I visited a specialist maker of packing lines that sells through dealers. It wants a four-axis delta picking robot to hang over its belts and sort and pack goods of up to 6 kg, 200 robots a year.

**Work.** The tool must cover a 1300 mm circle anywhere from 950 to 1150 mm below the mounting face. It lifts 6 kg at 5 g, with the load's centre up to 100 mm below the tool flange. At the lowest level it crosses the middle at 10 m/s. It turns the tool one full turn either way with up to 16 N m, and repeats within 0.2 mm. Tools fit ISO 9409-1-31.5-4-M5 and need 0.8 bar of vacuum through the flange, from a G1/8 hose connection.

**Frame.** Existing frames have three pairs of M12 bolts, 120 degrees apart. Each pair is 52 mm apart and 336 mm out from the centre, round a 600 mm opening. Nothing may rise more than 150 mm above the mounting face. The body must fit in a 1200 mm circle, and the robot may weigh 100 kg.

**Site.** Dry halls, wiped down and never hosed. No grease may fall on the goods. Supply is three-phase 400 V, 4.6 kW per robot; the control cabinet stands apart.

**Safety and service.** The arms must not drop when power fails, and one person must be able to free somebody caught under a stopped robot. If an arm overruns at full speed, only cheap parts may break. Dealers' fitters have hand tools only. The customer's orange must show from the floor.

**Money.** Works cost should be about 9,000 euros without the cabinet. We are a small robot builder with a machine shop: we can spend 30,000 euros on tooling in all, and four fitters build everything by hand.

## Design

## Reaching the rim without stretching an arm

I put the shoulder axes 215 mm below the mounting face and the tool flange 31 mm below the platform's ball joints. The balls then work 704 to 904 mm below the shoulders.

Shoulders sit 200 mm from the centre, platform balls 58 mm. With 400 mm arms and 900 mm rods, the far lower rim takes an arm to 97 degrees below level, and the near upper rim to 27 above. The range is set at 100 down and 35 up. With 350 mm arms, the far lower rim would stretch arm and rod to 1202 of their 1250 mm. The rod's lever about the shoulder would fall from 301 to 204 mm, so each platform speed would need half as much shoulder speed again.

## Speed against torque at the shoulder

Crossing the middle at the lowest level at 10 m/s needs 823 deg/s. At 31 to 1 that is 4250 rpm, inside the servo's 5000. A 40 to 1 reducer would need 5490.

The hardest lift is at the rim, under one arm, whose rods carry 1.1 times the whole load. With about 2.5 kg of platform and rods, 8.5 kg x 59 m/s2 x 1.1 x 0.396 m gives 218 N m. Rotor and arm add about 41. A 1.5 kW servo of 4.8 N m gives 140 N m rated after losses and 420 at peak. The reducer takes 315 N m in every cycle and 525 in an emergency stop.

A low-inertia rotor matters: 2.3 kg cm2 x 31² is already 0.22 kg m2 at the arm. Three 2 kW motors would go far beyond the supply.

The reducer is a two-stage planetary with 1.5 arcmin of play, 0.17 mm at the elbow. A cycloidal reducer would have less, but three of them strain the cost aim. The planetary's two carrier bearings also carry the arm, so the shoulder needs no others.

Each drive lies in line with its shoulder axis and ends about 455 mm from the centre. An upright motor would need a bevel stage, with its own cost and play.

## Turning the tool without a motor on the platform

A motor and reducer on the platform would add 2.2 kg to a 6 kg payload and trail a cable over the goods. I keep the fourth drive still, at the top, and turn the tool through a telescopic shaft with two universal joints.

Over the required room the joints stand 736 to 1140 mm apart and bend up to 42 degrees. The shaft gives 680 to 1165 mm and 45 degrees. A size 15 ball spline slides in a nut on a 24 x 21 mm carbon tube.

The 400 W servo gives 1.27 x 10 = 12.7 N m, and its drive limits peaks to 16. Bent 42 degrees, the joints raise that to 16 / cos 42 = 21.5 N m in the shaft between them; the slit clamp hubs hold 24 N m or more by friction. Standing on the deck, motor and reducer would rise 174 mm above the mounting face, so they hang in a cup through the deck. The cap over them ends 124 mm above the face.

## Joints that lean 46 degrees and run dry

A rod leans asin(650 / 900) = 46 degrees sideways, too far for ordinary rod ends. Each of the twelve joints is therefore an open cup on an 18 mm hardened stainless ball, lined with PTFE-filled phenolic laminate that needs no grease. Two springs of 187 N pull each pair of cups onto its balls. The worst rod force is estimated at 1.7 kN, about 50 MPa on a liner good for 80.

The rods are 20 x 16 mm carbon tube, bonded into turned aluminium sockets in a jig that sets their length.

The upper arms are 7075, milled from 40 mm plate, with triangular pockets between 5.5 mm flanges. A bonded tube arm would have to pass the shoulder torque through glue. Eleven M6 screws hold the arm: 11 x 14.3 kN x 0.125 x 25 mm = 490 N m. The estimated stress swing is 105 MPa.

## A tool flange with air through its middle

If 6 kg is also pushed sideways at 5 g, 100 mm below the flange, bearings 23 mm apart see 300 N x 137.5 / 23 = 1.8 kN below and 1.5 kN above. Sealed 6904 and 6903 bearings have static ratings of 3.7 and 2.5 kN. Vacuum enters the 6061 platform at a G1/8 side port and crosses to the stainless shaft between two O-rings.

## An overrun that should break only cheap parts

At top speed a rotor and its arm hold 41 J. Each end of travel has a soft steel post with a polyurethane buffer. The buffer takes about 9 J; then the post's 14 mm neck folds. The reducer is estimated to see about 510 of its 525 N m. That is too close to rely on: the post's steel may be stronger than its minimum, and 8.5 kg of load, platform and rods hold another 425 J at 10 m/s. The neck has to be worked out again with both. The fitter unscrews the post and fits another, with its buffer and, above, a sheet cover.

## A stiff body on a small tooling budget

The base is one A356 sand casting, with a ribbed deck and three walls that carry the drives. One pattern serves 200 a year; milling it from solid would turn most of a very large block into chips. Draft is 1 degree, and seats, faces and openings are machined. Three steel pads take the frame's bolts.

The hoods, cap and belly cover are vacuum-formed 3 mm ABS. Injection moulds for shells this large would exceed the tooling money. Orange ABS panels are bonded on the hoods' flanks. Slot cheeks, lintel covers and the service plate are laser-cut 5052. There are no vents: 130 W / 6.5 W/K warms a lobe by an estimated 20 K.

## Cables that never move

All four motors stand still, so no cable crosses a joint. Two keyed connectors on the deck take power and signals from the cabinet. A small board inside joins encoder, brake and release lines. The vacuum hose is the line builder's and hangs to the platform port.

## Building it and keeping it running

Stops go on the base first; then each shoulder in turn gets its pad, drive and arm. The centre shaft is joined to its drive on the bench and lowered through the deck. Wiring, belly cover, platform, rods and springs follow, and hoods and cap come last. Pins set the zero of each axis. A worn liner is driven out through a hole in its socket, and a hand puller hooks the springs on.

## Check against the brief

- **Reach:** met, 1300 mm over the whole height asked.
- **Lift:** met by calculation, about 260 of 315 N m. Sideways at the lower rim, 5 g in the worst direction would need about 365, so paths are eased there.
- **Load centre:** met for the bearings' static ratings; the rods' 1.7 kN is an estimate to be tested.
- **Speed:** met, 10.9 m/s at the lowest level; it falls to 8.1 at the top level.
- **Tool turning:** one turn each way is met. 16 N m is a peak only: 12 is continuous and the reducer is rated 15, so its maker must confirm 16 for accelerating, or a stronger one goes in. Rated torque winds the shaft up 1.2 to 2.4 degrees.
- **Repeatability:** missed where the gear load reverses, and to be tested elsewhere. On a reversal the play could move the tool 0.3 mm or more. That is over the 0.2 allowed, so the shoulders need reducers with less play, which strains the cost aim; how little has to be worked out over the whole room.
- **Tool interface:** holes, recess, pin and outer pilot are met. The output shaft's flange is stepped to 40 mm h8 for 4 mm at its face; a plain 58 mm disc would give no pilot to tools that centre by an outer collar.
- **Vacuum:** passage and port are there; leakage is to be tested.
- **Frame and size:** bolts and opening met; 124 mm above the face; body within a 1075 mm circle. Fully raised, the arms' ends stand 36 mm above the face, about 515 mm out; the buyer has to say whether the frames are clear there.
- **Mass:** met by estimate, 85 kg.
- **Supply:** 400 V is met. The 4.6 kW is to be tested, as the motors' ratings add up to 4.9. The controller must hold the draw of motors and cabinet together to 4.6, which may slow heavy cycles.
- **Site:** met for dry halls only, as the slots are open. The ball joints are dry, but the centre shaft's spline is greased behind seals and its universal joints only behind washers, so dripping is to be tested.
- **Power failure:** each shoulder has a spring-applied brake; holding is to be tested.
- **Freeing a person:** one hand presses the release under the belly while the other holds the platform. First a switch on the cabinet is turned; it has no key, so anyone can do it. Fed from the mains alone, the release would be dead in a power cut, so a 1.2 Ah battery in the cabinet gives its 24 V: 1.8 A for a quarter of an hour takes 0.45 Ah. The drives are of a kind whose braking relays close without power and short the motors, or released arms would drop instead of sinking slowly. How fast they sink with the mains dead is to be tested. The force to lift platform and load by one hand, against reducers and shorted motors, has to be worked out and tried too.
- **Overrun:** not shown for the arms until the posts' necks are reworked and tested, missed for the centre shaft. The arm's screws may slip at 490 N m, so its zero is checked afterwards. The centre shaft's buffers survive a stall, not a full-speed run; the controller must prevent that. In case it fails, the shaft needs a cheap link that gives way before its spline, its joints and the fourth reducer, whether the shaft is pushed, pulled or bent past 45 degrees; the loads have to be worked out and tested.
- **Service and colour:** hand tools suffice for posts, liners and springs, and the orange panels show. Each mounting pad has a round hole for one dowel and a slot for the other, as two round holes would leave some pads to be fitted by hand at assembly. Sharp edges on pads, platform, base and sheet pieces must be broken by hand.
- **Volume and money:** the processes suit 200 a year. The 9,000 euros, the 30,000 for tooling and the hours of four fitters, at 50 robots each a year, must still be costed before release; one casting pattern and formed covers help, but reducers with less play strain the works cost.

## A centre shaft without its weak link

The model below still lacks the shaft's link, the new reducers and the reworked stop posts. All three hold up its release.

design.py (build123d, millimetres) builds the pieces and their assembly, and ends with product, the parts list, where each made piece names the folder of its shop programs. Its other words: bodies: what moves as one, the first standing still; joins: how the copies of a body hold; joints: a tree, each at 0 in the pose drawn; stops: copies that meet at the end of a range; loops: pins that close a linkage; couples: gears, screws, belts and cables; springs: their two ends; cables: drawn only; order: each copy with the way it comes from, and how far; show: about six seconds of the product at work; stands: false if it is held, hung or bolted down; mounted: what a wall, door or bench holds; yearly: how many are made in a year; spec: the ratings, loads, sizes and flows of such a product; drives: what moves each axis; tools: tool points with their payload; unit: two parts of one bought reducer or screw. Part 1 of 4:

FILE: design.py
"""Four-axis delta picking robot: 1300 mm working diameter, 6 kg payload, hung from three pads."""

import math
from functools import cache

from build123d import *


# Heights on the body are measured from the shoulder axes. An arm's frame has x along the arm and
# y along its shoulder axis, toward its drive; a lobe's frame has x along the lobe.

# ---- Skeleton
SHOULDER_R = 200
ARM_L = 400
ROD_L = 900
PLATFORM_R = 58
BALL_SPAN = 94
LIFT = 10
ARM_UP, ARM_DOWN = 35, 100  # range from level
ARM_MIDDLE = 25  # below level: with all three there, the platform is at picking height
BASE_TURN = 90  # arm 1 points to the rear
SECTORS = (0, 120, 240)
LOBE_TURN = 60  # from an arm to the lobe that holds its drive
UPPER_CROSS_Z = 75
LOWER_CROSS_Z = 43  # above the platform's balls
# The controller keeps the platform in its working room: 670 to 920 below the shoulders at the full diameter, down to 1070 in the middle.
# That takes the whole range of any one arm, never of all three at once, 702 to 1150 between the crosses and 42.8 degrees of their 45.
# The controller works length and angle out from the three encoders and stops short of them, in jog too; until it is zeroed it keeps to
# rated torque and 250 mm/s. Should three drives stall on a buffer of the centre shaft, its parts bear their 3.8 kN
SHAFT_SHUT = 680  # between the crosses when the shut buffer touches; the open one does at 1165

# ---- Hoods, panels, cap and belly cover
WALL = 3
TOP, BOTTOM = 209, -83
FLANK_U, FLANK_R = 294, 1000  # the hollow flanks: distance from the centre line, radius
NOSE_X, NOSE_TOP, NOSE_BOTTOM, NOSE_R = 522, 100, -2, 14
BROW_X, BROW_R = 384, 100
CHIN_X, CHIN_R = 399, 50
EDGE_R = 10
HOOD_RIM, HOOD_SPOT_D, COVER_HOLE = 172.1, 9, 5  # M4, with room for the ABS to grow
HOOD_DRAFT = 1.1  # top and bottom lean in to leave the forming tool
HOOD_SCREW_X, HOOD_SCREW_YS = 182, (-60, 70, 200)
SLOT_W, SLOT_TOP = 56, 137
PANEL_T, PANEL_GLUE, PANEL_START, PANEL_TOP, PANEL_BOTTOM = 1.5, 0.1, 30, 161, -34
PANEL_CORNERS = [(203, PANEL_TOP, 70), (329, 92, 35), (329, 41, 35), (255, PANEL_BOTTOM, 30)]  # along the flank, height, radius
CAP_H, CAP_D, CAP_TOP_D, CAP_EDGE_R = 129, 138, 97, 10
CAP_FLANGE_D, CAP_SCREW_R = 168, 78
WELL_R, WELL_ANGLE, WELL_TOP, WELL_LIP_R = 168, 45, 30, 8  # the spline swings clear in it as far as its joints go
BELLY_NOTCH_U, BELLY_NOTCH_V, BELLY_NOTCH_R = 124, 33, 7
BELLY_BAY_U, BELLY_BAY_V = 176, 58  # the notch widens round the base's wall and the lower stop
BELLY_SCREW, CHIN_SCREW = (210, 43), (278, 52)  # each side of a slot
# Hoods and cap are closed above and below. A drive's heat leaves through its wall of the base, the deck and the pad, the slot's sides
# that its arm fans, and the hood: about 6.5 W/K, so the 130 W that it loses in steady picking warm its lobe by 20 K
HOOD_SEAL, HOOD_SEAL_Y = (1.5, 3, 310), -104  # foam tape that the hood's rim squeezes by a quarter; sealant closes the gap round a pad
CAP_GASKET_T, CAP_GASKET_BORE, CAP_SEAT = 2, 130, 1.4  # squeezed 30%
BUTTON_AT = (160, -94)  # brake release, under the belly: one hand presses it, the other holds the platform

# ---- Base
DRAFT, CAST_R, STOCK = 1, 4, 3
DECK_T, DECK_X, TONGUE_X, TONGUE_U, HOOD_CLEAR = 14, 171, 190, 283, 2
RIB_T, RIB_V = 14, 42
RING_D, RING_BORE = 124, 104
SEAT_WALL_T, SEAT_WALL_R, SEAT_WALL_IN, SEAT_WALL_U = 28, 81, 120, 289
BUTTRESS_T, BUTTRESS_V = 21, 80
SEAT_V, SEAT_D, SEAT_HEAD_V, REDUCER_COUNTERBORE = 50, 132, 41, 14
PAD_BLOCK, PAD_BLOCK_Z = (195, 283, 112), 160  # from, to, width; underside
WINDOW_X, WINDOW_R = 124, 7
POWER_Y, SIGNAL_Y = -8, 84
SERVICE_Y, SERVICE_WINDOW = 31, (56, 160)
CLIP_U, EARTH_Y = 88, 20
STOPS = ((78.5, 90.6), (66, -131))  # radius and angle about the shoulder: the arm meets them just past its range, on levers of 49 and 46
STOP_V, STOP_SEAT_D = 34, 27
LINTEL_U, LINTEL_R = 291.5, 8  # the casting's end over a slot, behind the lintel cover
LINTEL_NOTCH_U, LINTEL_NOTCH_W, LINTEL_NOTCH_Z = 268, 48, 168  # room for the arm while the upper stop folds
ZERO_HOLE, ZERO_D, ZERO_DEPTH, ZERO_LIFT = (60, 42), 6, 12, 0  # a pin through the wall zeroes the arm level, with the telescope 70 short of shut
CLAMP_R, CLAMP_COUNTERBORE = 74, (18, 6)  # under the cap: sunk screws hold the casting while it is milled

# ---- Seams
WALL_SEAM_Z, WALL_SEAM_V = 90, 31  # along the slot's wall: height, and the groove's root
ARM_SEAM_X, ARM_SEAM_DEPTH = 377, 0.6  # across both faces of an arm

# ---- Mounting pads
PAD_TURN, PAD_IN, PAD_OUT, PAD_W, PAD_Z, PAD_T, PAD_R = 14.5, 205, 357, 96, 190, 20, 10
PAD_BOSS_L, PAD_BOSS_H, PAD_BOSS_INSET = 43, 5, 2
PAD_BOLT_X, PAD_BOLT_SPAN, PAD_BOLT_D = 131, 52, 13.5  # for M12 ceiling bolts
PAD_SCREWS = [(x, y) for x in (17, 59) for y in (-30, 30)]
PAD_DOWELS = [(38, -30), (38, 30)]
PAD_HEAD_Z, PAD_COUNTERBORE, PAD_GAP = 9, 18, 0.5

# ---- Sheet pieces and board
SHEET_T, BEND_R = 1.9, 2
CHEEK_U0, CHEEK_U1, CHEEK_FOOT_U, CHEEK_KNEE_Z, CHEEK_FOOT_V = 148, 288, 176, -45, 62
CHEEK_ROOF = [(CHEEK_U1, 44), (200, 86), (CHEEK_U0, 112)]
CHEEK_SCREW_US = (160, 205)
COVER_U, COVER_W, COVER_SCREW_U, COVER_SCREW_VS = 268, 57, 278, (-16, 10)  # lintel cover: an arm that overruns bends it aside
PLATE_SIZE, PLATE_R = (76, 188), 8
PLATE_SCREWS = ((50, 174), (66, 58))  # two rectangles of four
BOOT_SIZE, BOOT_DEPTH, BOOT_WALL, BOOT_FLOOR = (55, 159), 40, 2, 4
BOOT_FLANGE_T, PLATE_SEAT, BOOT_GRIP = 2.4, 2, 0.3  # the flange is the plate's gasket, squeezed 17%; the floor grips each lead
BOARD_Y = -17
BOARD_SIZE, BOARD_T, BOARD_HOLES, STANDOFF_L = (48, 112), 1.6, (40, 104), 12
CELL_Y, CELL_PEGS, CELL_PEG_D = -16, ((-6, -23.2), (6, 23.2)), 2.6
BOARD_PLUGS = {"brake 1": (17, 40), "trunk": (17, 16), "encoder 4": (17, -12), "brake 2": (17, -36), "button": (0, 49),
               "encoder 1": (-17, 34), "encoder 3": (-17, 10), "brake 3": (-17, -8), "encoder 2": (-17, -30)}
LEAD_DS, WIRE_SPAN = {"trunk": 10, "encoder": 6, "brake": 5, "button": 2}, 4  # the button has two single wires
POWER_SOCKET, SIGNAL_SOCKET = (83, 60), (70, 48)  # sizes 10B and 6B: screw span, cut-out length
SOCKET_SCREW_W, SOCKET_CUT_W, SOCKET_FLANGE_T, SOCKET_DROP = 32, 35, 4, 18

# ---- Shoulder drive: size 90 flange reducer and 100 mm servo
RATIO = 31
SPIGOT_D, REDUCER_PCD, REDUCER_L = 90, 110, 122
OUTPUT_D, OUTPUT_Z, OUTPUT_PCD, OUTPUT_PIN_DEPTH = 63, 34, 50, 8
SERVO_W, SERVO_PCD, SERVO_PILOT, SERVO_FLANGE_T, SERVO_SHAFT = 100, 115, 95, 12, (19, 45)
STATOR_END, BRAKE_END, ENCODER_END = -140, -180, -215
ROTOR_D, BRAKE_DISC = 38, (60, 4)  # the slim rotor of a low-inertia servo
SERVO_SOCKETS = {"power": (-23, 68, -100), "brake": (19, 62, -148), "encoder": (0, 62, -188)}
COLLET_SCREW = (15.5, 8, -105)
POWER_PLUG, SMALL_PLUG = (23, 27, 50), (12, 15, 40)  # M23 and M12: thread, body, length
PLUG_THREAD_L = 8
STOP_D, STOP_FOOT_L, STOP_FLATS, STOP_FLATS_L, STOP_CORE_D, STOP_BEAD = 26, 12, 22, 7, 14, (16, 3)
STOP_NECK_L, STOP_ROOT_R = 11, 1.5
STOP_THREAD, STOP_THREAD_L, STOP_RELIEF = 12, 15, (9.5, 2.65)
BUFFER_D, BUFFER_L = 28, 20

# ---- Fourth drive: size 60 reducer and 60 mm servo
RATIO_4 = 10
DRIVE_4_Z, REDUCER_4_L, REDUCER_4_PILOT, REDUCER_4_PCD = 127, 75, 40, 52
SHAFT_4_D, SHAFT_4_L, COLLAR_4_L, KEY_W, KEY_L, KEY_Z = 14, 28, 5, 5, 16, 17
SERVO_4_W, SERVO_4_L, SERVO_4_PCD, SERVO_4_FLANGE_T = 60, 105, 70, 7
LEAD_4_R, LEAD_4_Z, COLLET_4_SCREW = 38.5, -66, (10.5, 5, -63)
CUP_D, CUP_WALL, CUP_FLOOR, CUP_FLANGE_D, CUP_FLANGE_T, CUP_SCREW_R, CUP_LEAD_D, CUP_PLAY = 100, 3, 8, 128, 6, 57.5, 16, 0.16  # an M12 plug passes a lead hole

# ---- Upper arm
ARM_T, HUB_R, TIP_R = 40, 46, 13.5
BACK_X, BACK_R = 135, 1250  # the arched back: crown and radius
BELLY_X, BELLY_Y, BELLY_R = 290, 12.5, 880  # the arched underside
TIP_X, TIP_CORNER_R, ROOT_BLEND_R, TIP_BLEND_R = 403, 5, 40, 9
TRUSS_NODES = (68, 101, 135, 160, 212, 249, 309, 334)  # on back and underside in turn
TRUSS_END, TRUSS_RIB, TRUSS_FLANGE = 374, 4, 5.5  # 6 kg at 5 g along the lowest rim of the working room swings the flanges by 105 MPa, higher up by 60
TRUSS_DEPTHS = (18, 26, 26, 26, 22, 18, 18, 16)  # the floor is thickest at the hub, and toward the elbow, where the rods' couple twists the arm
TRUSS_R = 4.2  # corners of the pockets
HUB_POCKET_D, HUB_WEB, HUB_RECESS = 68, 16, 4
ARM_DOWEL_D, ARM_DOWEL_L = 6, 18  # h6: pressed into the bare arm, down to an anvil in its hub pocket; it slips into the reducer's H7 hole
LEAD = 0.5  # lead-in chamfers

# ---- Ball joints and rods
CROSS_D, BAR_D, SHOULDER_STEP, SHOULDER_L, SHOULDER_FILLET, SHOULDER_PLAY = 20, 14, 3, 2, 1, 0.6
CROSS_PRESS, BAR_PRESS, INSERT_PRESS, ENTRY_PLAY = 0.05, 0.04, 0.08, 0.1
BALL_D, BALL_REACH, BALL_PLAY = 18, 15, 0.1  # pressing the insert in takes up most of the play
STUD_NECK_D, STUD_NECK_R, STUD_COLLAR_D, STUD_COLLAR_T, STUD_FLATS, STUD_THREAD_L = 8, 1.5, 13.5, 4, 11, 14
STUD_RELIEF = (6.2, 3.2, 0.8)  # DIN 76: diameter, width, radius
HEAD_D, SLEEVE_D, SLEEVE_L, SLEEVE_EDGE, TUBE_SEAT = 30, 24, 72, 1, 42
RAMP_FROM, RAMP_TO, RAMP_R = 19, 38, 7
PUNCH_D = 5  # through the dome: a worn insert is driven out by it
# 6 kg at 5 g, 100 under the flange, puts 1.7 kN on a rod at the rim of the working room, and about 50 MPa on its cup. The insert is of the
# PTFE-filled bearing grade of laminate, which runs dry to about 80
INSERT_D, INSERT_H, INSERT_CONE, INSERT_POCKET_D = 22, 11, 4.8, 4
CUP_LIP, CUP_EDGE = 1.5, 0.2  # the cup runs on straight past the ball's equator
ROD_D, ROD_BORE, GLUE = 20, 16, 0.2
# A rod is bonded in a jig that holds both inserts' seats on two pegs, ROD_L apart and facing one way. The tube is cut short of the
# floors, and its air leaves through the anchor holes, which are still empty
ROD_END_PLAY, ROD_VENT_D = 0.5, 3.5
ANCHOR_Z, ANCHOR_D, ANCHOR_L = 32, 4, 51
SPOOL_D, SPOOL_L, SPOOL_NOSE, SPOOL_STEM, SPOOL_CORE_D, SPOOL_GROOVE = 14, 11, 1, (8, 3), 8, (5.7, 8.7)  # the groove holds the hook square, so a rod cannot twist
SPOOL_BUSH, BUSH_PLAY, SPOOL_PLAY = (5.5, 8), 0.04, 0.2  # a spool turns with its hook, on a bush at 6 MPa
E_CLIP, E_CLIP_SLOT = (3.2, 7, 0.6), 0.65  # DIN 6799: groove, outside, thickness
SPRING_D, SPRING_WIRE, SPRING_COILS = 16, 2.8, 18  # 187 N each: two hold a pair of cups on their balls
HOOK_MOUTH = 12  # from the tip of a half-round hook to the coils: a spool passes with the spring pulled 5.5 further

# ---- Centre shaft
YOKE_D, YOKE_BASE_D, YOKE_THROAT, YOKE_L, YOKE_CONE_Z = 41, 32, 21, 32, -8
YOKE_GAP, YOKE_EYE_R, YOKE_NECK, YOKE_BLEND_R = 22, 8, 13, 6.5
SLIT_W, PINCH_SCREW, PINCH_SPOT_D = 1.5, (5, 11), 9  # each hub is slit, and an M5 screw clamps it: 24 N m by friction on 12, 29 on 14
STUB_D, SPLINE_STUB_D, STUB_L, FIT, YOKE_PIN_D = 14, 12, 10.5, 0.02, 4  # the cross pin sets the phase and backs the clamp up
HUB_WASHER, HUB_WASHER_GAP, SHAFT_4_THREAD = (5.5, 18, 2), 0.2, 12  # DIN 440 on the reducer's end thread: the shaft hangs on it
NEEDLE_BORE, NEEDLE_D, NEEDLE_L, NEEDLE_PRESS = 6, 10, 9, 0.02  # BK0609 on h6 pins, in R6 bores
NEEDLE_SET = 0.1  # a cup's mouth lies this far under the ear's inner face
GRIP = 0.03  # pins are pressed into holes that are reamed under by this
THRUST_WASHER, CROSS_SPAN = (6.1, 12, 1.5), 38  # it takes the cross's thrust and covers the cup's mouth
CROSS_PLAY = 0.4  # end play between a yoke's ears: the cross turns freely with the thickest washers
BLOCK_T, BLOCK_CORNER = 13, 3  # at 3.8 kN a short pin bears on it with 520 MPa, of 750
# Tube (G 20 GPa) and spline give 560 N m/rad shut and 290 open: rated torque winds them 1.2 to 2.4 degrees
TUBE_D, TUBE_BORE, COLLAR_D, TUBE_LAP = 24, 21, 30, 30
PHASE_PIN, PHASE_PIN_Z, TUBE_NOTCH = (3, 4), 3, (3.05, 5)  # a pin in each sleeve enters a notch of the tube: the joints are in phase within 0.3 degrees
LOWER_SLEEVE_L, COLLAR_FROM, SLEEVE_NOSE = 34, 478, 1.5
SPLINE_D, NUT_D, NUT_L, NUT_SCREW_SPAN = 13.6, 23, 65, 40  # ball spline 15 with a long nut
NUT_GREASE_D, NUT_GALLERY = 2, (16, 3)  # the key lines the nut's grease hole up with the nipple; it feeds the ball tracks between the seals
NUT_WASHER = (15, 22, 1.5)  # DIN 988 S: the open buffer meets it
CIRCLIP_T, CIRCLIP_B, CIRCLIP_LUG, CIRCLIP_HOLE, CIRCLIP_GAP = 1.2, 2.5, 4.2, 2, 5  # DIN 472 23: without it spline, nut and buffer draw out
CIRCLIP_GROOVE, CIRCLIP_EDGE = (24.1, 1.3), 2
NUT_KEY, NUT_KEYWAY, SLEEVE_KEYWAY = (3, 16), 1.8, 1.4  # DIN 6885
DISC_D, DISC_T, DISC_BORE, DISC_FLAT_R = 20.6, 5, 10, 9.3  # three flats let the air by
END_WASHER, END_THREAD, END_ROOM = (6.4, 17, 3), 15, 12  # DIN 7349 and an M6 screw take the pull; room behind the spline's end
SHUT_BUFFER, OPEN_BUFFER, BUFFER_GRIP = (30, 10), (18, 30), 0.4  # diameter and length; each takes about 12 J, and a jog brings 0.5

# ---- Platform and tool flange
HUB_D, HUB_TOP, HUB_BOTTOM = 56, 10, -23
LUG_W, LUG_ROOT, LUG_BLEND_R = 36, 32, 6.5  # a bar's press fit stays shut to 120 N m; a pair of rods puts 77 on it
# Two sealed C3 bearings stand 23 apart, each on a shoulder of the platform and one of the shaft, so no clamping force passes the balls.
# 6 kg at 5 g, 100 under the flange, puts 1.8 kN on the lower (3.7 static) and 1.5 kN on the upper (2.5).
# A stall on the shut buffer counts as 1.9 kN on the upper (ISO 76)
UPPER_BEARING, LOWER_BEARING, LOWER_BEARING_Z = (17, 30, 7), (20, 37, 9), -21  # 6903 and 6904
BEARING_PRESS, JOURNAL_PRESS, BEARING_RELIEF = 0.02, 0.01, (3.5, 0.5)  # N7 and k5; a step that frees the inner ring
SHIM, SHIM_GAP = (14, 20, 1), 0.2  # DIN 988, between the upper inner ring and the yoke
LAND_D, LAND_BORE, SEAL_CORD, SEAL_GROOVE, SEAL_SPAN = 19.96, 20.2, 2, (23.4, 2.6), 9  # an O-ring each side of the air groove, squeezed 14%
PORT_TURN, AIR_D, AIR_GROOVE, PORT_SPOT, PORT_DEPTH = 60, 4, (26, 4.2), (15, 1.2), 10  # vacuum port
G_THREAD, G_DRILL = (9.73, 0.907, 8), 8.8  # G1/8: diameter, pitch, length
FLANGE_D, FLANGE_T, FLANGE_Z = 58, 7, -31
FLANGE_BOSS, FLANGE_GAP, FLANGE_SHOULDER_D = (40, 2), 1, 24  # the boss, sunk in the platform, closes the tool's holes
TOOL_PCD, TOOL_PILOT, TOOL_RECESS, TOOL_PIN_D = 31.5, (40, 4), (20, 4), 5  # hole pattern, outer pilot (h8), recess and pin of ISO 9409-1-31.5-4-M5
TOOL_THREAD, TOOL_HOLE_DEPTH, TOOL_PIN_DEPTH = 7, 8.2, 6
ZERO_4_R, ZERO_4_D, ZERO_4_DEPTH = 25, 4, 6  # a pin through the flange into the platform sets the zero of axis 4

PITCH = {3: 0.5, 4: 0.7, 5: 0.8, 6: 1, 8: 1.25, 10: 1.5, 12: 1.75}
TAP_DRILL = {3: 2.5, 4: 3.3, 5: 4.2, 6: 5, 8: 6.8, 10: 8.5, 12: 10.2}
CLEAR = {3: 3.4, 4: 4.5, 5: 5.5, 6: 6.6, 8: 9, 10: 11}
CLINCH_HOLE, STANDOFF_D, BUTTON_HOLE = 5.4, 4.2, 16.2
UP, DOWN = (Align.CENTER, Align.CENTER, Align.MIN), (Align.CENTER, Align.CENTER, Align.MAX)


def polar(radius, angle):
    return radius * math.cos(math.radians(angle)), radius * math.sin(math.radians(angle))


def tan(angle):
    return math.tan(math.radians(angle))


def circle_of(radius, count, start=0):
    return [polar(radius, start + 360 * k / count) for k in range(count)]


def corners_of(width, length, x=0, y=0):
    return [(x + i * width / 2, y + j * length / 2) for i, j in ((-1, -1), (1, -1), (1, 1), (-1, 1))]


def turned_by(angle, x, y):
    c, s = polar(1, angle)
    return x * c - y * s, x * s + y * c


# ---- Sizes that follow
ELBOW_R, ELBOW_Z = SHOULDER_R + polar(ARM_L, LIFT)[0], polar(ARM_L, LIFT)[1]
ROD_LEAN = math.degrees(math.asin((ELBOW_R - PLATFORM_R) / ROD_L))
PLATFORM_Z = ELBOW_Z - polar(ROD_L, ROD_LEAN)[0]
SHOULDER_Z = -PLATFORM_Z - FLANGE_Z
SHAFT_L = UPPER_CROSS_Z - PLATFORM_Z - LOWER_CROSS_Z
CROSS_L = BALL_SPAN - 2 * BALL_REACH
HUB_RECESS_D = OUTPUT_D + FIT
DECK_Z, FOOT_Z = TOP - DECK_T, BOTTOM + 2 * WALL
RIB_X = DECK_X - RIB_T / 2
PAD_L = PAD_OUT - PAD_IN
CHEEK_SCREWS = [(u, (u / 2 - RIB_X) / polar(1, 30)[0]) for u in CHEEK_SCREW_US]
CUP_H = TOP - DRIVE_4_Z + CUP_FLOOR
DRIVE_YOKE_L = DRIVE_4_Z - COLLAR_4_L - UPPER_CROSS_Z
YOKE_PIN_Z = (YOKE_THROAT + YOKE_L) / 2
TUBE_FROM = YOKE_L + LOWER_SLEEVE_L - TUBE_LAP
BLOCK_W = YOKE_GAP - 2 * THRUST_WASHER[2] - CROSS_PLAY
SHORT_PIN_L = (CROSS_SPAN - NEEDLE_BORE) // 2
COLLAR_L = SHAFT_SHUT - YOKE_L - SHUT_BUFFER[1] - COLLAR_FROM
NUT_Z = COLLAR_L - CIRCLIP_EDGE - CIRCLIP_GROOVE[1] - NUT_L
NUT_SEAT_Z = NUT_Z - NUT_WASHER[2]
TUBE_L = COLLAR_FROM + TUBE_LAP - TUBE_FROM
SPLINE_END = SHAFT_SHUT - TUBE_FROM - END_ROOM
SHAFT_OPEN = SPLINE_END - DISC_T - OPEN_BUFFER[1] + COLLAR_FROM + NUT_SEAT_Z
LAND_FROM, LAND_TO = LOWER_BEARING_Z + LOWER_BEARING[2], HUB_TOP - UPPER_BEARING[2]
PORT_Z = (LAND_FROM + LAND_TO) / 2
ROD_TUBE_L = ROD_L - 2 * (TUBE_SEAT + ROD_END_PLAY)
SPOOL_X = SLEEVE_D / 2 + SPOOL_PLAY
SPRING_X = SPOOL_X + sum(SPOOL_GROOVE) / 2
BUSH_X = SPRING_X - SPOOL_BUSH[1] / 2
E_CLIP_X = BUSH_X + SPOOL_BUSH[1] + SPOOL_PLAY
SPRING_L = BALL_SPAN + SPOOL_CORE_D + 2 * SPRING_WIRE  # overall: the hooks go round the far sides of the cores
HOOK_L = SPRING_D / 2 + HOOK_MOUTH
SPRING_FREE_L = 2 * HOOK_L + (SPRING_COILS + 1) * SPRING_WIRE
STOP_BUFFER_Z = STOP_FOOT_L + STOP_NECK_L


# ---- Features that many pieces share
def near(vertices, *points):
    return [min(vertices, key=lambda v: math.hypot(v.X - x, v.Y - y)) for x, y in points]


def rounded(corners):
    """A face through corners (x, y) or (x, y, radius)."""
    with BuildSketch(mode=Mode.PRIVATE) as outline:
        with BuildLine():
            Polyline(*[c[:2] for c in corners], close=True)
        make_face()
        for corner in corners:
            if len(corner) > 2:
                fillet(near(outline.vertices(), corner[:2]), corner[2])
    return outline.sketch


def revolved(corners):
    """A body of revolution about z from its half section (radius, z[, corner radius])."""
    with BuildPart(mode=Mode.PRIVATE) as body:
        with BuildSketch(Plane.XZ):
            add(rounded(corners))
        revolve(axis=Axis.Z)
    return body.part


def ring(bore, outside, z0, z1):
    return revolved([(bore / 2, z0), (outside / 2, z0), (outside / 2, z1), (bore / 2, z1)])


def drilled(d, depth):
    """A blind hole down from z = 0, with the drill's point."""
    return revolved([(0, 0), (0, -depth - d / 2 * tan(31)), (d / 2, -depth), (d / 2, 0)])


def drill_depth(d, thread):
    return thread + 3 * PITCH[d]


def tapped(d, thread):
    """A blind tapped hole down from z = 0."""
    r, depth = TAP_DRILL[d] / 2, drill_depth(d, thread)
    return revolved([(0, 0), (0, -depth - r * tan(31)), (r, -depth), (r, -thread), (d / 2, -thread), (d / 2, 0)])


def seat(d, depth):
    """A flat-bottomed or through bore down from z = 0, with its lead-in."""
    return revolved([(0, 0), (0, -depth), (d / 2, -depth), (d / 2, -LEAD), (d / 2 + LEAD, 0)])


def cut(shape, *places):
    with Locations(*places):
        add(shape, mode=Mode.SUBTRACT)


FLIP = Rot(180, 0, 0)
TO_X, TO_Y, FROM_Y = Rot(0, 90, 0), Rot(-90, 0, 0), Rot(90, 0, 0)  # z turned to +x, +y and -y


# ---- Covers
@cache
def hood_body(inset=0, start=HOOD_RIM):
    """A lobe's skin, or what lies inset inside it."""
    def lean(x):
        return (x - TONGUE_X) * tan(HOOD_DRAFT)

    with BuildPart() as lobe:
        with BuildSketch(Plane.XZ):
            add(rounded([(100, BOTTOM + lean(100)), (CHIN_X, BOTTOM + lean(CHIN_X), CHIN_R), (NOSE_X, NOSE_BOTTOM, NOSE_R),
                         (NOSE_X, NOSE_TOP, NOSE_R), (BROW_X, TOP - lean(BROW_X), BROW_R), (100, TOP - lean(100))]))
            if inset:
                offset(amount=-inset)
        extrude(amount=300, both=True)
        with BuildSketch():
            with Locations(*[polar(FLANK_U + FLANK_R, side * LOBE_TURN) for side in (-1, 1)]):
                Circle(FLANK_R + inset)
        extrude(amount=300, both=True, mode=Mode.SUBTRACT)
        flanks = lobe.faces().filter_by(GeomType.CYLINDER).sort_by(SortBy.AREA)[-2:]
        fillet([edge for flank in flanks for edge in flank.edges() if edge.center().X > 110], EDGE_R - inset)
        split(bisect_by=Plane.YZ.offset(start))
    return lobe.part


HOOD_TOP_HOLES = [(HOOD_SCREW_X, y) for y in HOOD_SCREW_YS]
HOOD_CHIN_HOLES = [turned_by(-side * LOBE_TURN, CHIN_SCREW[0], side * CHIN_SCREW[1]) for side in (-1, 1)]


def make_hood():
    with BuildPart() as hood:
        add(hood_body())
        add(hood_body(WALL, HOOD_RIM - 20), mode=Mode.SUBTRACT)
        with BuildSketch(Plane.XY.offset(PAD_Z - 1)):  # notch for the mounting pad
            with Locations(Rot(0, 0, PAD_TURN - LOBE_TURN) * Pos(PAD_IN + PAD_L / 2, -PAD_W / 4)):
                Rectangle(2 * PAD_L, 1.5 * PAD_W + 2)
        extrude(amount=2 * PAD_T, mode=Mode.SUBTRACT)
        with Locations(*[Pos(*p, TOP) for p in HOOD_TOP_HOLES], *[Pos(*p, BOTTOM) * FLIP for p in HOOD_CHIN_HOLES]):
            Cylinder(COVER_HOLE / 2, 3 * WALL, mode=Mode.SUBTRACT)
            Cylinder(HOOD_SPOT_D / 2, WALL, align=UP, mode=Mode.SUBTRACT)
    return hood.part


def panel_outline():
    return rounded([(0, PANEL_TOP), *PANEL_CORNERS, (0, PANEL_BOTTOM)])


def make_left_panel():
    """A facing that stands proud of the hood with its own edge, curved to the flank."""
    radius = FLANK_R - PANEL_GLUE
    touch = (PANEL_CORNERS[0][0] + PANEL_CORNERS[1][0]) / 2  # the outline is laid on where its corners are
    with BuildPart() as panel:
        with BuildSketch(Plane.XZ.offset(-PANEL_TOP - 10)):
            with Locations((0, radius)):
                Circle(radius)
                Circle(radius - PANEL_T, mode=Mode.SUBTRACT)
            Rectangle(400, 200, align=Align.MIN, mode=Mode.INTERSECT)
        extrude(amount=PANEL_TOP - PANEL_BOTTOM + 20)
        with BuildSketch(Pos(0, 0, radius) * Rot(0, -math.degrees(touch / radius), 0) * Pos(-touch, 0, -radius)):
            add(rounded([(-20, PANEL_TOP), *PANEL_CORNERS, (-20, PANEL_BOTTOM)]))
        extrude(amount=60, both=True, mode=Mode.INTERSECT)
    return panel.part


def make_right_panel():
    with BuildPart() as panel:
        add(make_left_panel())
        mirror(about=Plane.XZ, mode=Mode.REPLACE)
    return panel.part


def cap_body(inset=0, flange=CAP_FLANGE_D):
    """The cap's skin, or what lies inset inside it, on a plinth."""
    with BuildPart() as cone:
        with BuildSketch(Plane.XZ):
            add(rounded([(-flange, -20), (flange, -20), (flange, WALL), (CAP_D / 2, WALL, WALL), (CAP_TOP_D / 2, CAP_H, CAP_EDGE_R), (-flange, CAP_H)]))
            if inset:
                offset(amount=-inset)
            Rectangle(flange / 2, 3 * CAP_H, align=(Align.MIN, Align.CENTER), mode=Mode.INTERSECT)
        revolve(axis=Axis.Z)
    return cone.part


CAP_HOLES = circle_of(CAP_SCREW_R, 3)


def make_cap():
    with BuildPart() as cap:
        add(cap_body())
        add(cap_body(WALL, 2 * CAP_FLANGE_D), mode=Mode.SUBTRACT)
        split(bisect_by=Plane.XY)
        with Locations(*CAP_HOLES):
            Cylinder(CLEAR[4] / 2, 3 * WALL, mode=Mode.SUBTRACT)
    return cap.part


def make_cap_gasket():
    with BuildPart() as gasket:
        add(ring(CAP_GASKET_BORE, CAP_FLANGE_D, 0, CAP_GASKET_T))
        with Locations(*CAP_HOLES):
            Hole(CLEAR[4] / 2)
    return gasket.part


def make_hood_seal():
    with BuildPart() as seal:
        Box(HOOD_SEAL[0], HOOD_SEAL[2], HOOD_SEAL[1], align=Align.MIN)
    return seal.part


WELL_H = WELL_TOP - BOTTOM - WALL
BELLY_HOLES = [turned_by(a, u, side * v) for a in SECTORS for u, v in (BELLY_SCREW, CHIN_SCREW) for side in (-1, 1)]


def well_body(outset=0):
    """The air side of the belly cover, or what lies outset beyond it, on a plinth."""
    reach, top = 2 * FLANK_U, WELL_H + 10
    with BuildPart() as well:
        with BuildSketch(Plane.XZ):
            add(rounded([(-reach, -20), (reach, -20), (reach, 0), (WELL_R, 0, WELL_LIP_R), (WELL_R - top * tan(WELL_ANGLE), top, WELL_LIP_R), (-reach, top)]))
            if outset:
                offset(amount=outset)
            Rectangle(FLANK_U + 20, 3 * top, align=(Align.MIN, Align.CENTER), mode=Mode.INTERSECT)
        revolve(axis=Axis.Z)
    return well.part


def belly_outline():
    edge = (TONGUE_X - TONGUE_U / 2) / polar(1, 30)[0]
    notch = [(TONGUE_U, -edge, 2), (TONGUE_U, -SLOT_W / 2, 2), (BELLY_NOTCH_U, -SLOT_W / 2, BELLY_NOTCH_R),
             (BELLY_NOTCH_U, BELLY_BAY_V, BELLY_NOTCH_R), (BELLY_BAY_U, BELLY_BAY_V, BELLY_NOTCH_R), (BELLY_BAY_U, BELLY_NOTCH_V, 2),
             (TONGUE_U, BELLY_NOTCH_V, 2), (TONGUE_U, edge, 2)]
    return rounded([(*turned_by(a, u, v), r) for a in SECTORS for u, v, r in notch])


WELL_MOUTH_D = 2 * round(WELL_R - WELL_H * tan(WELL_ANGLE) + WALL)


def make_belly_cover():
    with BuildPart() as belly:
        add(well_body(WALL))
        add(well_body(), mode=Mode.SUBTRACT)
        with BuildSketch():
            add(belly_outline())
            Circle(WELL_MOUTH_D / 2, mode=Mode.SUBTRACT)
            with Locations(*BELLY_HOLES):
                Circle(COVER_HOLE / 2, mode=Mode.SUBTRACT)
            with Locations(BUTTON_AT):
                Circle(BUTTON_HOLE / 2, mode=Mode.SUBTRACT)
        extrude(amount=2 * WELL_H, mode=Mode.INTERSECT)
    return belly.part


CHEEK_NUTS = [(u, -v) for u, v in (BELLY_SCREW, CHIN_SCREW)]


def make_slot_cheek():
    """The wall of a slot that faces the arm's pockets: a channel, open toward the next lobe."""
    face, outer = -SLOT_W / 2, BEND_R + SHEET_T
    with BuildPart() as cheek:
        with BuildSketch(Plane.YZ.offset(CHEEK_U0)):
            add(rounded([(face, FOOT_Z, outer), (face, SLOT_TOP, outer), (-CHEEK_U0, SLOT_TOP), (-CHEEK_U0, SLOT_TOP - SHEET_T),
                         (face - SHEET_T, SLOT_TOP - SHEET_T, BEND_R), (face - SHEET_T, FOOT_Z + SHEET_T, BEND_R),
                         (-CHEEK_FOOT_V, FOOT_Z + SHEET_T), (-CHEEK_FOOT_V, FOOT_Z)]))
        extrude(amount=CHEEK_U1 - CHEEK_U0)
        with BuildSketch(Plane.XZ):  # room for the belly cover's well
            add(rounded([(CHEEK_U0, BOTTOM), (CHEEK_FOOT_U, BOTTOM), (CHEEK_FOOT_U, FOOT_Z + 2 * outer), (CHEEK_U0, CHEEK_KNEE_Z)]))
        extrude(amount=CHEEK_U0, mode=Mode.SUBTRACT)
        with BuildSketch(Plane.XY.offset(SLOT_TOP)):  # the roof follows the base's rib
            add(rounded([*[(u, -v) for u, v in CHEEK_ROOF], (CHEEK_U0, -CHEEK_U1), (CHEEK_U1, -CHEEK_U1)]))
            with Locations(*CHEEK_SCREWS):
                Circle(COVER_HOLE / 2)
        extrude(amount=-outer, mode=Mode.SUBTRACT)
        with Locations(*[(u, v, FOOT_Z) for u, v in CHEEK_NUTS]):
            Cylinder(CLINCH_HOLE / 2, outer, align=UP, mode=Mode.SUBTRACT)
    return cheek.part


def pad_edge(u):
    """Where the near side of a pad's pocket lies across the slot."""
    return u * tan(PAD_TURN) - (PAD_W / 2 + PAD_GAP) / polar(1, PAD_TURN)[0]


COVER_SCREWS = [(COVER_SCREW_U, v) for v in COVER_SCREW_VS]
COVER_NOTCH_V, COVER_NOTCH_Z = pad_edge(FLANK_U - EDGE_R), PAD_Z - 1


def make_lintel_cover():
    """The face over a slot; its top leg lies sunk in the deck, beside the pad."""
    with BuildPart() as cover:
        with BuildSketch(Plane.XZ):
            add(rounded([(COVER_U, TOP), (FLANK_U, TOP, EDGE_R), (FLANK_U, SLOT_TOP), (FLANK_U - SHEET_T, SLOT_TOP),
                         (FLANK_U - SHEET_T, TOP - SHEET_T, EDGE_R - SHEET_T), (COVER_U, TOP - SHEET_T)]))
        extrude(amount=COVER_W / 2, both=True)
        with BuildSketch(Plane.XY.offset(COVER_NOTCH_Z)):
            add(rounded([(COVER_U, pad_edge(COVER_U)), (FLANK_U - EDGE_R, COVER_NOTCH_V), (FLANK_U, COVER_NOTCH_V), (FLANK_U, COVER_W), (COVER_U, COVER_W)]))
            with Locations(*COVER_SCREWS):
                Circle(CLEAR[4] / 2)
        extrude(amount=2 * PAD_T, mode=Mode.SUBTRACT)
    return cover.part


def plate_outline():
    return rounded([(*p, PLATE_R) for p in corners_of(*PLATE_SIZE)])


PLATE_FIXINGS = [p for size in PLATE_SCREWS for p in corners_of(*size)]
PLATE_HOLES = [*[(*p, CLEAR[4]) for p in PLATE_FIXINGS], *[(*p, STANDOFF_D) for p in corners_of(*BOARD_HOLES, y=BOARD_Y)]]
BOOT_HOLES = [(aside - x, BOARD_Y + y, LEAD_DS[name.split()[0]] - BOOT_GRIP) for name, (x, y) in BOARD_PLUGS.items()
              for aside in ((-WIRE_SPAN / 2, WIRE_SPAN / 2) if name == "button" else (0,))]


def boot_tub(inset, top, bottom):
    with BuildPart(mode=Mode.PRIVATE) as tub:
        with BuildSketch(Plane.XY.offset(top)):
            RectangleRounded(BOOT_SIZE[0] - 2 * inset, BOOT_SIZE[1] - 2 * inset, WINDOW_R - inset)
        extrude(amount=top - bottom, dir=(0, 0, -1), taper=DRAFT)
        fillet(tub.edges().group_by(Axis.Z)[0], CAST_R - inset)
    return tub.part


def boot_room():
    """The inside of the boot, and the holes for the leads."""
    with BuildPart(mode=Mode.PRIVATE) as room:
        add(boot_tub(BOOT_WALL, BOOT_FLANGE_T, BOOT_FLOOR - BOOT_DEPTH))
        for x, y, d in BOOT_HOLES:
            with Locations((x, y, -BOOT_DEPTH)):
                Cylinder(d / 2, 2 * BOOT_FLOOR, align=UP)
    return room.part


def make_board_boot():
    """It shuts the board in under the service plate. The leads are drawn through its floor before their contacts go into the plugs."""
    with BuildPart() as boot:
        with BuildSketch():
            add(plate_outline())
            with Locations(*PLATE_FIXINGS):
                Circle(CLEAR[4] / 2, mode=Mode.SUBTRACT)
        extrude(amount=BOOT_FLANGE_T)
        add(boot_tub(0, 0, -BOOT_DEPTH))
        add(boot_room(), mode=Mode.SUBTRACT)
    return boot.part


def make_service_plate():
    with BuildPart() as plate:
        with BuildSketch():
            add(plate_outline())
            for x, y, d in PLATE_HOLES:
                with Locations((x, y)):
                    Circle(d / 2, mode=Mode.SUBTRACT)
        extrude(amount=SHEET_T)
    return plate.part


def make_board():
    with BuildPart() as board:
        with BuildSketch():
            Rectangle(*BOARD_SIZE)
            with Locations(*corners_of(*BOARD_HOLES)):
                Circle(1.6, mode=Mode.SUBTRACT)
            with Locations(*[(x, CELL_Y + y) for x, y in CELL_PEGS]):
                Circle(CELL_PEG_D / 2, mode=Mode.SUBTRACT)
        extrude(amount=BOARD_T)
    return board.part


# ---- Base and pads
def triangle(side, tip):
    """Corners of a plan with long sides at side from the centre, toward the lobes, and short ones at tip, toward the arms."""
    return [turned_by(a, tip, k * (side - tip / 2) / polar(1, 30)[0]) for a in SECTORS for k in (-1, 1)]


def cast_pocket(plan, floor=DECK_Z):
    """A pocket under the deck, with draft and a filleted floor."""
    with BuildPart(mode=Mode.PRIVATE) as pocket:
        with BuildSketch(Plane.XY.offset(SLOT_TOP)):
            add(plan)
        extrude(amount=floor - SLOT_TOP, dir=(0, 0, 1), taper=DRAFT)
        fillet(pocket.edges().group_by(Axis.Z)[-1], CAST_R)
    return pocket.part


def seat_wall_plan(inset):
    inner, near_v, far_v = SEAT_WALL_IN + inset, SLOT_W / 2 + inset, SLOT_W / 2 + SEAT_WALL_T - inset
    outer, back = SEAT_WALL_U - inset, SEAT_WALL_U - BUTTRESS_T + inset
    return [(inner, near_v), (outer, near_v), (outer, BUTTRESS_V), (back, BUTTRESS_V), (back, far_v), (inner, far_v)]


@cache
def base_casting():
    """The base as it leaves the sand: a ribbed deck with three seat walls hanging from it."""
    raw_top, lean = TOP + STOCK, (DECK_Z - SLOT_TOP) * tan(DRAFT)
    wall = seat_wall_plan(lean)
    rib = [(u, RIB_V + side * RIB_T / 2) for u, side in ((CLIP_U, 1), (RING_BORE / 4, 1), (RING_BORE / 4, -1), (CLIP_U, -1))]
    notch = rounded([(*p, CAST_R + 2) for p in corners_of(LINTEL_NOTCH_W, LINTEL_NOTCH_W, LINTEL_NOTCH_U + LINTEL_NOTCH_W / 2)])
    with BuildSketch() as bays:
        Polygon(*triangle(DECK_X - RIB_T + lean, LINTEL_U - RIB_T + lean), align=None)
        Circle(RING_D / 2, mode=Mode.SUBTRACT)
        with PolarLocations(0, 3):
            Polygon(*wall, *rib, align=None, mode=Mode.SUBTRACT)
        fillet(bays.vertices(), CAST_R + 2)
        Circle(RING_BORE / 2 + lean)
    with BuildPart() as seat_wall:
        with BuildSketch(Plane.XY.offset(raw_top)):
            add(rounded([(*p, CAST_R + 3) for p in seat_wall_plan((DECK_Z - raw_top) * tan(DRAFT))]))
        extrude(amount=raw_top - FOOT_Z + STOCK, dir=(0, 0, -1), taper=DRAFT)
        with BuildSketch(Plane.XZ.offset(-BUTTRESS_V)):  # the corner that the well needs
            with Locations((SHOULDER_R, 0)):
                Rectangle(SHOULDER_R, SHOULDER_R, align=Align.MAX)
                Circle(SEAT_WALL_R, mode=Mode.SUBTRACT)
        extrude(amount=BUTTRESS_V, mode=Mode.SUBTRACT)
    with BuildPart() as casting:
        with BuildSketch(Plane.XY.offset(raw_top)):
            Polygon(*triangle(DECK_X, LINTEL_U), align=None)
        extrude(amount=raw_top - SLOT_TOP, dir=(0, 0, -1), taper=DRAFT)
        add([cast_pocket(bay) for bay in bays.faces()], mode=Mode.SUBTRACT)
        with PolarLocations(0, 3):
            add(cast_pocket(notch, LINTEL_NOTCH_Z), mode=Mode.SUBTRACT)
        with BuildSketch(Plane.XY.offset(raw_top)):  # tongues under the hoods
            Polygon(*triangle(TONGUE_X, TONGUE_U), align=None)
        extrude(amount=raw_top - DECK_Z, dir=(0, 0, -1), taper=DRAFT)
        for angle in SECTORS:  # fillets under the tongues
            with BuildSketch(Plane.XZ.rotated((0, 0, angle + LOBE_TURN))):
                with Locations((DECK_X + CAST_R, DECK_Z - CAST_R)):
                    Rectangle(2 * CAST_R, 2 * CAST_R, align=(Align.MAX, Align.MIN))
                    Circle(CAST_R + 0.5, mode=Mode.SUBTRACT)
            extrude(amount=TONGUE_X + RIB_T, both=True)
        with BuildSketch(Plane.XY.offset(raw_top)):  # blocks under the pads; their root fillets are left out
            with PolarLocations((PAD_BLOCK[0] + PAD_BLOCK[1]) / 2, 3, PAD_TURN):
                RectangleRounded(PAD_BLOCK[1] - PAD_BLOCK[0], PAD_BLOCK[2], PAD_R)
        extrude(amount=raw_top - PAD_BLOCK_Z, dir=(0, 0, -1), taper=DRAFT)
        with PolarLocations(0, 3):
            add(seat_wall.part)
    return casting.part


def on_pad(x, y):
    """A point of a pad, in its arm's frame."""
    return turned_by(PAD_TURN, PAD_IN + x, y)


def on_lobe(x, y, lobe=LOBE_TURN):
    return turned_by(lobe, x, y)


SERVICE_LOBE = SECTORS[2] + LOBE_TURN
WINDOWS = [(LOBE_TURN, POWER_Y, SOCKET_CUT_W, POWER_SOCKET[1]), (LOBE_TURN, SIGNAL_Y, SOCKET_CUT_W, SIGNAL_SOCKET[1]), (SERVICE_LOBE, SERVICE_Y, *SERVICE_WINDOW)]
SOCKET_HOLES = [on_lobe(*p) for y, (span, _) in ((POWER_Y, POWER_SOCKET), (SIGNAL_Y, SIGNAL_SOCKET)) for p in corners_of(SOCKET_SCREW_W, span, WINDOW_X, y)]
SERVICE_HOLES = [on_lobe(WINDOW_X + x, SERVICE_Y + y, SERVICE_LOBE) for x, y in PLATE_FIXINGS]
CUP_HOLES, CLAMP_HOLES = circle_of(CUP_SCREW_R, 6, 15), circle_of(CLAMP_R, 3, LOBE_TURN)
REDUCER_HOLES = circle_of(REDUCER_PCD / 2, 4)
CLIPS = {0: (22, 1.4, 12, 5), 120: (12, 1.2, 10, 4), 240: (12, 1.2, 10, 4)}  # bundle, band thickness and width, screw
EARTH_HOLE = on_lobe(RIB_X, EARTH_Y)
RIB_HOLES = [*[(*turned_by(a, *p), 4) for a in SECTORS for p in CHEEK_SCREWS], (*EARTH_HOLE, 4),
             *[(*turned_by(a, CLIP_U + d / 2 + 8, RIB_V), screw) for a, (d, _, _, screw) in CLIPS.items()]]
SMALL_THREAD, LONG_THREAD, PAD_THREAD, PAD_DOWEL_D, PAD_DOWEL_DEPTH = 9, 11, 19, 8, 12


def shoulder_plane(v):
    """Square to a shoulder axis at v: x along the arm, y up, z from the drive toward the arm."""
    return Pos(SHOULDER_R, v, 0) * FROM_Y

def make_base():
    with BuildPart() as sector:  # all that is cut for one arm
        with Locations(Rot(0, 0, LOBE_TURN) * Pos(DECK_X, 0, TOP - WALL)):  # rebate for the hood
            with Locations((0, 0, 0), (TONGUE_X - DECK_X, 0, -HOOD_CLEAR)):
                Box(DECK_X, 2 * FLANK_U, DECK_T, align=(Align.MIN, Align.CENTER, Align.MIN))
        with BuildSketch(Plane.XZ):  # rebate and rounded edge for the lintel cover
            with Locations((COVER_U - PAD_GAP, TOP - SHEET_T)):
                Rectangle(COVER_W, DECK_T, align=Align.MIN)
            with Locations((LINTEL_U - LINTEL_R, TOP - SHEET_T - LINTEL_R)):
                Rectangle(2 * LINTEL_R, LINTEL_R, align=Align.MIN)
                Circle(LINTEL_R, mode=Mode.SUBTRACT)
        extrude(amount=SLOT_W, both=True)
        with Locations(*[(*p, TOP - SHEET_T) for p in COVER_SCREWS]):
            add(tapped(4, SMALL_THREAD + 1))
        with BuildSketch(Plane.XY.offset(PAD_Z)):  # pocket for the pad
            with Locations(Rot(0, 0, PAD_TURN) * Pos(PAD_IN + PAD_L / 2, 0)):
                RectangleRounded(PAD_L + 2 * PAD_GAP, PAD_W + 2 * PAD_GAP, PAD_R + PAD_GAP)
        extrude(amount=2 * PAD_T)
        with Locations(shoulder_plane(SEAT_V) * FLIP):  # seat and bore for the reducer
            Cylinder(SEAT_D / 2, RIB_T, align=UP)
            add(seat(SPIGOT_D, SEAT_WALL_T))
        with Locations(shoulder_plane(SEAT_HEAD_V)):
            with Locations(*REDUCER_HOLES):
                Cylinder(REDUCER_COUNTERBORE / 2, RIB_T, align=UP)
                Cylinder(CLEAR[8] / 2, RIB_T, align=DOWN)
        with Locations(shoulder_plane(STOP_V)):
            with Locations(*[polar(*stop) for stop in STOPS]):
                Cylinder(STOP_SEAT_D / 2, RIB_T, align=UP)
                Cylinder(STOP_THREAD / 2, SEAT_WALL_T, align=DOWN)
        with Locations(shoulder_plane(SEAT_V) * Pos(*turned_by(ZERO_LIFT, *ZERO_HOLE))):
            Cylinder(ZERO_D / 2, 2 * SEAT_WALL_T)
        with BuildSketch(Plane.YZ.offset(SEAT_WALL_IN)):  # seam
            with Locations((WALL_SEAM_V, WALL_SEAM_Z)):
                Rectangle(CAST_R, CAST_R, rotation=135, align=Align.MIN)
        extrude(amount=SEAT_WALL_U - SEAT_WALL_IN)
        with Locations((*CLAMP_HOLES[0], TOP)):
            Cylinder(CLAMP_COUNTERBORE[0] / 2, CLAMP_COUNTERBORE[1], align=DOWN)
            Cylinder(CLEAR[6] / 2, DECK_T + CAST_R, align=DOWN)
        with Locations(*[(*on_pad(*p), PAD_Z) for p in PAD_SCREWS]):
            add(tapped(10, PAD_THREAD))
        with Locations(*[(*on_pad(*p), PAD_Z) for p in PAD_DOWELS]):
            add(drilled(PAD_DOWEL_D - GRIP, PAD_DOWEL_DEPTH))
        with Locations(*[(*on_lobe(*p), TOP - WALL) for p in HOOD_TOP_HOLES]):
            Cylinder(2, DECK_T, align=DOWN)
        with Locations(*[Pos(*p, FOOT_Z) * FLIP for p in (BELLY_SCREW, CHIN_SCREW)]):
            add(tapped(4, LONG_THREAD))
    with BuildPart() as base:
        add(base_casting())
        split(bisect_by=Plane.XY.offset(TOP), keep=Keep.BOTTOM)
        split(bisect_by=Plane.XY.offset(FOOT_Z))
        for angle in SECTORS:
            add(sector.part, rotation=(0, 0, angle), mode=Mode.SUBTRACT)
        cut(seat(CUP_D, DECK_T + 2 * CAST_R), (0, 0, TOP))
        with BuildSketch(Plane.XY.offset(TOP)):  # windows for the connectors and the board
            for lobe, y, width, length in WINDOWS:
                with Locations(Rot(0, 0, lobe) * Pos(WINDOW_X, y)):
                    RectangleRounded(width, length, WINDOW_R)
        extrude(amount=-DECK_T - CAST_R, mode=Mode.SUBTRACT)
        cut(tapped(4, SMALL_THREAD), *[(*p, TOP) for p in CAP_HOLES + SOCKET_HOLES + SERVICE_HOLES])
        cut(tapped(5, LONG_THREAD + 1), *[(*p, TOP) for p in CUP_HOLES])
        for x, y, d in RIB_HOLES:
            cut(tapped(d, LONG_THREAD), Pos(x, y, SLOT_TOP) * FLIP)
    return base.part


def pad_outline():
    return rounded([(*p, PAD_R) for p in corners_of(PAD_L, PAD_W, PAD_L / 2)])


def pad_boss():
    return rounded([(*p, PAD_R - PAD_BOSS_INSET) for p in corners_of(PAD_BOSS_L - PAD_BOSS_INSET, PAD_W - 2 * PAD_BOSS_INSET, PAD_L - (PAD_BOSS_L + PAD_BOSS_INSET) / 2)])


PAD_BOLTS = [(PAD_BOLT_X, side * PAD_BOLT_SPAN / 2) for side in (-1, 1)]


def make_pad():
    with BuildPart() as pad:
        with BuildSketch():
            add(pad_outline())
        extrude(amount=PAD_T)
        with BuildSketch(Plane.XY.offset(PAD_T)):
            add(pad_boss())
        extrude(amount=PAD_BOSS_H)
        with Locations(*PAD_BOLTS):
            Hole(PAD_BOLT_D / 2)
        with Locations(PAD_DOWELS[0]):
            Hole(PAD_DOWEL_D / 2)
        with BuildSketch():  # a slot for the second dowel, so that their span need not match
            with Locations(PAD_DOWELS[1]):
                SlotOverall(PAD_DOWEL_D + 1, PAD_DOWEL_D, rotation=90)
        extrude(amount=PAD_T, mode=Mode.SUBTRACT)
        with Locations(*[(*p, PAD_T) for p in PAD_SCREWS]):
            CounterBoreHole(CLEAR[10] / 2, PAD_COUNTERBORE / 2, PAD_T - PAD_HEAD_Z)
    return pad.part


def stop_section():
    """Outside of a stop post from its bead to its foot; z = 0 lies on the wall."""
    foot, core, bead, end, collar = STOP_D / 2, STOP_CORE_D / 2, STOP_BEAD[0] / 2, STOP_BUFFER_Z + BUFFER_L, STOP_BUFFER_Z
    return [(core, end + STOP_BEAD[1]), (bead, end + 1), (bead, end), (core, end), (core, collar), (bead, collar), (bead, collar - 1), (core, collar - STOP_BEAD[1]),
            (core, STOP_FOOT_L, STOP_ROOT_R), (foot, STOP_FOOT_L), (foot, 0)]


def make_stop_post():
    """Its thread draws the wide foot onto the wall; the buffer is pushed over the outer bead, against the inner."""
    section, relief, thread = stop_section(), STOP_RELIEF[0] / 2, STOP_THREAD / 2
    with BuildPart() as post:
        add(revolved([(0, section[0][1]), *section, (relief, 0), (relief, -STOP_RELIEF[1]), (thread, -STOP_RELIEF[1]),
                      (thread, thread - relief - STOP_THREAD_L), (relief, -STOP_THREAD_L), (0, -STOP_THREAD_L)]))
        with Locations(*[(0, side * (STOP_FLATS + STOP_FLATS_L) / 2, STOP_FOOT_L) for side in (-1, 1)]):  # spanner flats
            Box(STOP_D, STOP_FLATS_L, STOP_FLATS_L, align=DOWN, mode=Mode.SUBTRACT)
    return post.part


CUP_PORTS = circle_of(LEAD_4_R, 4)  # two take the cables, two let air up to the motor
CUP_LEADS = CUP_PORTS[:2]
REDUCER_4_HOLES = circle_of(REDUCER_4_PCD / 2, 4, 45)


def cup_section():
    """Outside and inside of the fourth drive's cup; z = 0 lies on the deck."""
    r, floor = (CUP_D - CUP_PLAY) / 2, CUP_FLOOR - CUP_H
    outside = [(r - 1, -CUP_H), (r, 1 - CUP_H), (r, 0), (CUP_FLANGE_D / 2, 0), (CUP_FLANGE_D / 2, CUP_FLANGE_T)]
    inside = [(CUP_D / 2 - CUP_WALL + 1, CUP_FLANGE_T), (CUP_D / 2 - CUP_WALL, CUP_FLANGE_T - 1), (CUP_D / 2 - CUP_WALL, floor),
              (REDUCER_4_PILOT / 2 + LEAD, floor), (REDUCER_4_PILOT / 2, floor - LEAD), (REDUCER_4_PILOT / 2, -CUP_H)]
    return outside, inside


def make_drive_cup():
    with BuildPart() as cup:
        outside, inside = cup_section()
        add(revolved(outside + inside))
        with Locations(*CUP_HOLES, *REDUCER_4_HOLES):
            Hole(CLEAR[5] / 2)
        with Locations(*CUP_PORTS):
            Hole(CUP_LEAD_D / 2)
    return cup.part


# ---- Upper arm: x from shoulder to elbow, y up, pockets on +z
BACK_Y = -math.sqrt((BACK_R - HUB_R) ** 2 - BACK_X ** 2)  # centre of the back's arc, which touches the hub
ARM_DOWEL, *ARM_HOLES = circle_of(OUTPUT_PCD / 2, 12, 90)  # eleven M6 screws hold 490 N m by friction alone


def arm_back(x, inset=0):
    return x, BACK_Y + math.sqrt((BACK_R - inset) ** 2 - (x - BACK_X) ** 2)


def arm_belly(x, inset=0):
    return x, BELLY_Y - BELLY_R + math.sqrt((BELLY_R + inset) ** 2 - (x - BELLY_X) ** 2)


def arm_outline():
    root, tip = arm_back(-BACK_X * HUB_R / (BACK_R - HUB_R)), arm_back(TIP_X)
    reach, way = math.hypot(tip[0] - ARM_L, tip[1]), math.atan2(tip[1], tip[0] - ARM_L)
    nose = Vector(ARM_L, 0) + Vector(polar(TIP_R, math.degrees(way - math.acos(TIP_R / reach))))
    with BuildSketch(mode=Mode.PRIVATE) as outline:
        with BuildLine():
            ThreePointArc(root, arm_back(BACK_X), tip)
            Polyline(tip, nose, arm_belly(ARM_L))
            ThreePointArc(arm_belly(ARM_L), arm_belly(BELLY_X), arm_belly(0))
            Line(arm_belly(0), root)
        make_face()
        Circle(HUB_R)
        with Locations((ARM_L, 0)):
            Circle(TIP_R)
        fillet(near(outline.vertices(), tip), TIP_CORNER_R)
        fillet(near(outline.vertices(), arm_belly(HUB_R)), ROOT_BLEND_R)
        fillet(near(outline.vertices(), arm_belly(ARM_L - TIP_R)), TIP_BLEND_R)
    return outline.sketch


def arm_pockets():
    nodes = [(arm_belly if k % 2 else arm_back)(x, TRUSS_FLANGE / 2) for k, x in enumerate(TRUSS_NODES)]
    with BuildSketch(mode=Mode.PRIVATE) as pockets:
        with BuildLine():
            back = ThreePointArc(*[arm_back(x, TRUSS_FLANGE) for x in (TRUSS_NODES[0], BACK_X, TRUSS_END)])
            belly = ThreePointArc(*[arm_belly(x, TRUSS_FLANGE) for x in (HUB_R + TRUSS_RIB, BELLY_X, TRUSS_END)])
            Line(back @ 0, belly @ 0)
            Line(back @ 1, belly @ 1)
        make_face()
        for a, b in zip(nodes, nodes[1:]):
            with Locations(Pos((a[0] + b[0]) / 2, (a[1] + b[1]) / 2) * Rot(0, 0, math.degrees(math.atan2(b[1] - a[1], b[0] - a[0])))):
                Rectangle(math.dist(a, b) + 4 * TRUSS_RIB, TRUSS_RIB, mode=Mode.SUBTRACT)
    cells = sorted(pockets.faces(), key=lambda cell: -cell.area)[:len(TRUSS_NODES)]
    return [Face(cell.outer_wire().offset_2d(-TRUSS_R).offset_2d(TRUSS_R)) for cell in sorted(cells, key=lambda cell: cell.center().X)]


def make_upper_arm():
    with BuildPart() as arm:
        with BuildSketch():
            add(arm_outline())
        extrude(amount=ARM_T / 2, both=True)
        for pocket, depth in zip(arm_pockets(), TRUSS_DEPTHS):
            with BuildSketch(Plane.XY.offset(ARM_T / 2)):
                add(pocket)
            extrude(amount=-depth, mode=Mode.SUBTRACT)
        cut(seat(HUB_POCKET_D, ARM_T - HUB_WEB), (0, 0, ARM_T / 2))
        cut(seat(HUB_RECESS_D, HUB_RECESS), Pos(0, 0, -ARM_T / 2) * FLIP)  # pilot of the reducer's flange
        with Locations(*ARM_HOLES):
            Hole(CLEAR[6] / 2)
        with Locations(ARM_DOWEL):
            Hole((ARM_DOWEL_D - GRIP) / 2)
        with Locations((ARM_L, 0, ARM_T / 2)):
            CounterBoreHole(CROSS_D / 2, (CROSS_D + SHOULDER_STEP + SHOULDER_PLAY) / 2, SHOULDER_L)
        cut(drilled(ZERO_D, ZERO_DEPTH), Pos(*ZERO_HOLE, -ARM_T / 2) * FLIP)
        with BuildSketch(Plane.XZ):  # seam
            for side in (-1, 1):
                with Locations((ARM_SEAM_X, side * (ARM_T / 2 - ARM_SEAM_DEPTH))):
                    Rectangle(TRUSS_RIB, TRUSS_RIB, rotation=side * 90 - 45, align=Align.MIN)
        extrude(amount=HUB_R, both=True, mode=Mode.SUBTRACT)
    return arm.part


def bar_section(d, press, seat_w):
    """A ball carrier about its middle, with a shoulder that sinks into the +z face of the piece that it is pressed into."""
    r, free, step, half, face = (d + press) / 2, (d - ENTRY_PLAY) / 2, (d + SHOULDER_STEP) / 2, CROSS_L / 2, seat_w / 2
    return [(free - LEAD, -half), (free, LEAD - half), (free, -face - LEAD), (r, -face), (r, face - SHOULDER_L), (step - LEAD, face - SHOULDER_L),
            (step, face - SHOULDER_L + LEAD), (step, face), (free, face, SHOULDER_FILLET), (free, half - LEAD), (free - LEAD, half)]


def ball_carrier(d, press, seat_w):
    with BuildPart() as bar:
        add(revolved([(0, -CROSS_L / 2), *bar_section(d, press, seat_w), (0, CROSS_L / 2)]))
        cut(tapped(8, STUD_THREAD_L + 3), Pos(0, 0, CROSS_L / 2), Pos(0, 0, -CROSS_L / 2) * FLIP)
    return bar.part


def make_cross_piece():
    return ball_carrier(CROSS_D, CROSS_PRESS, ARM_T)


def make_platform_bar():
    return ball_carrier(BAR_D, BAR_PRESS, LUG_W)
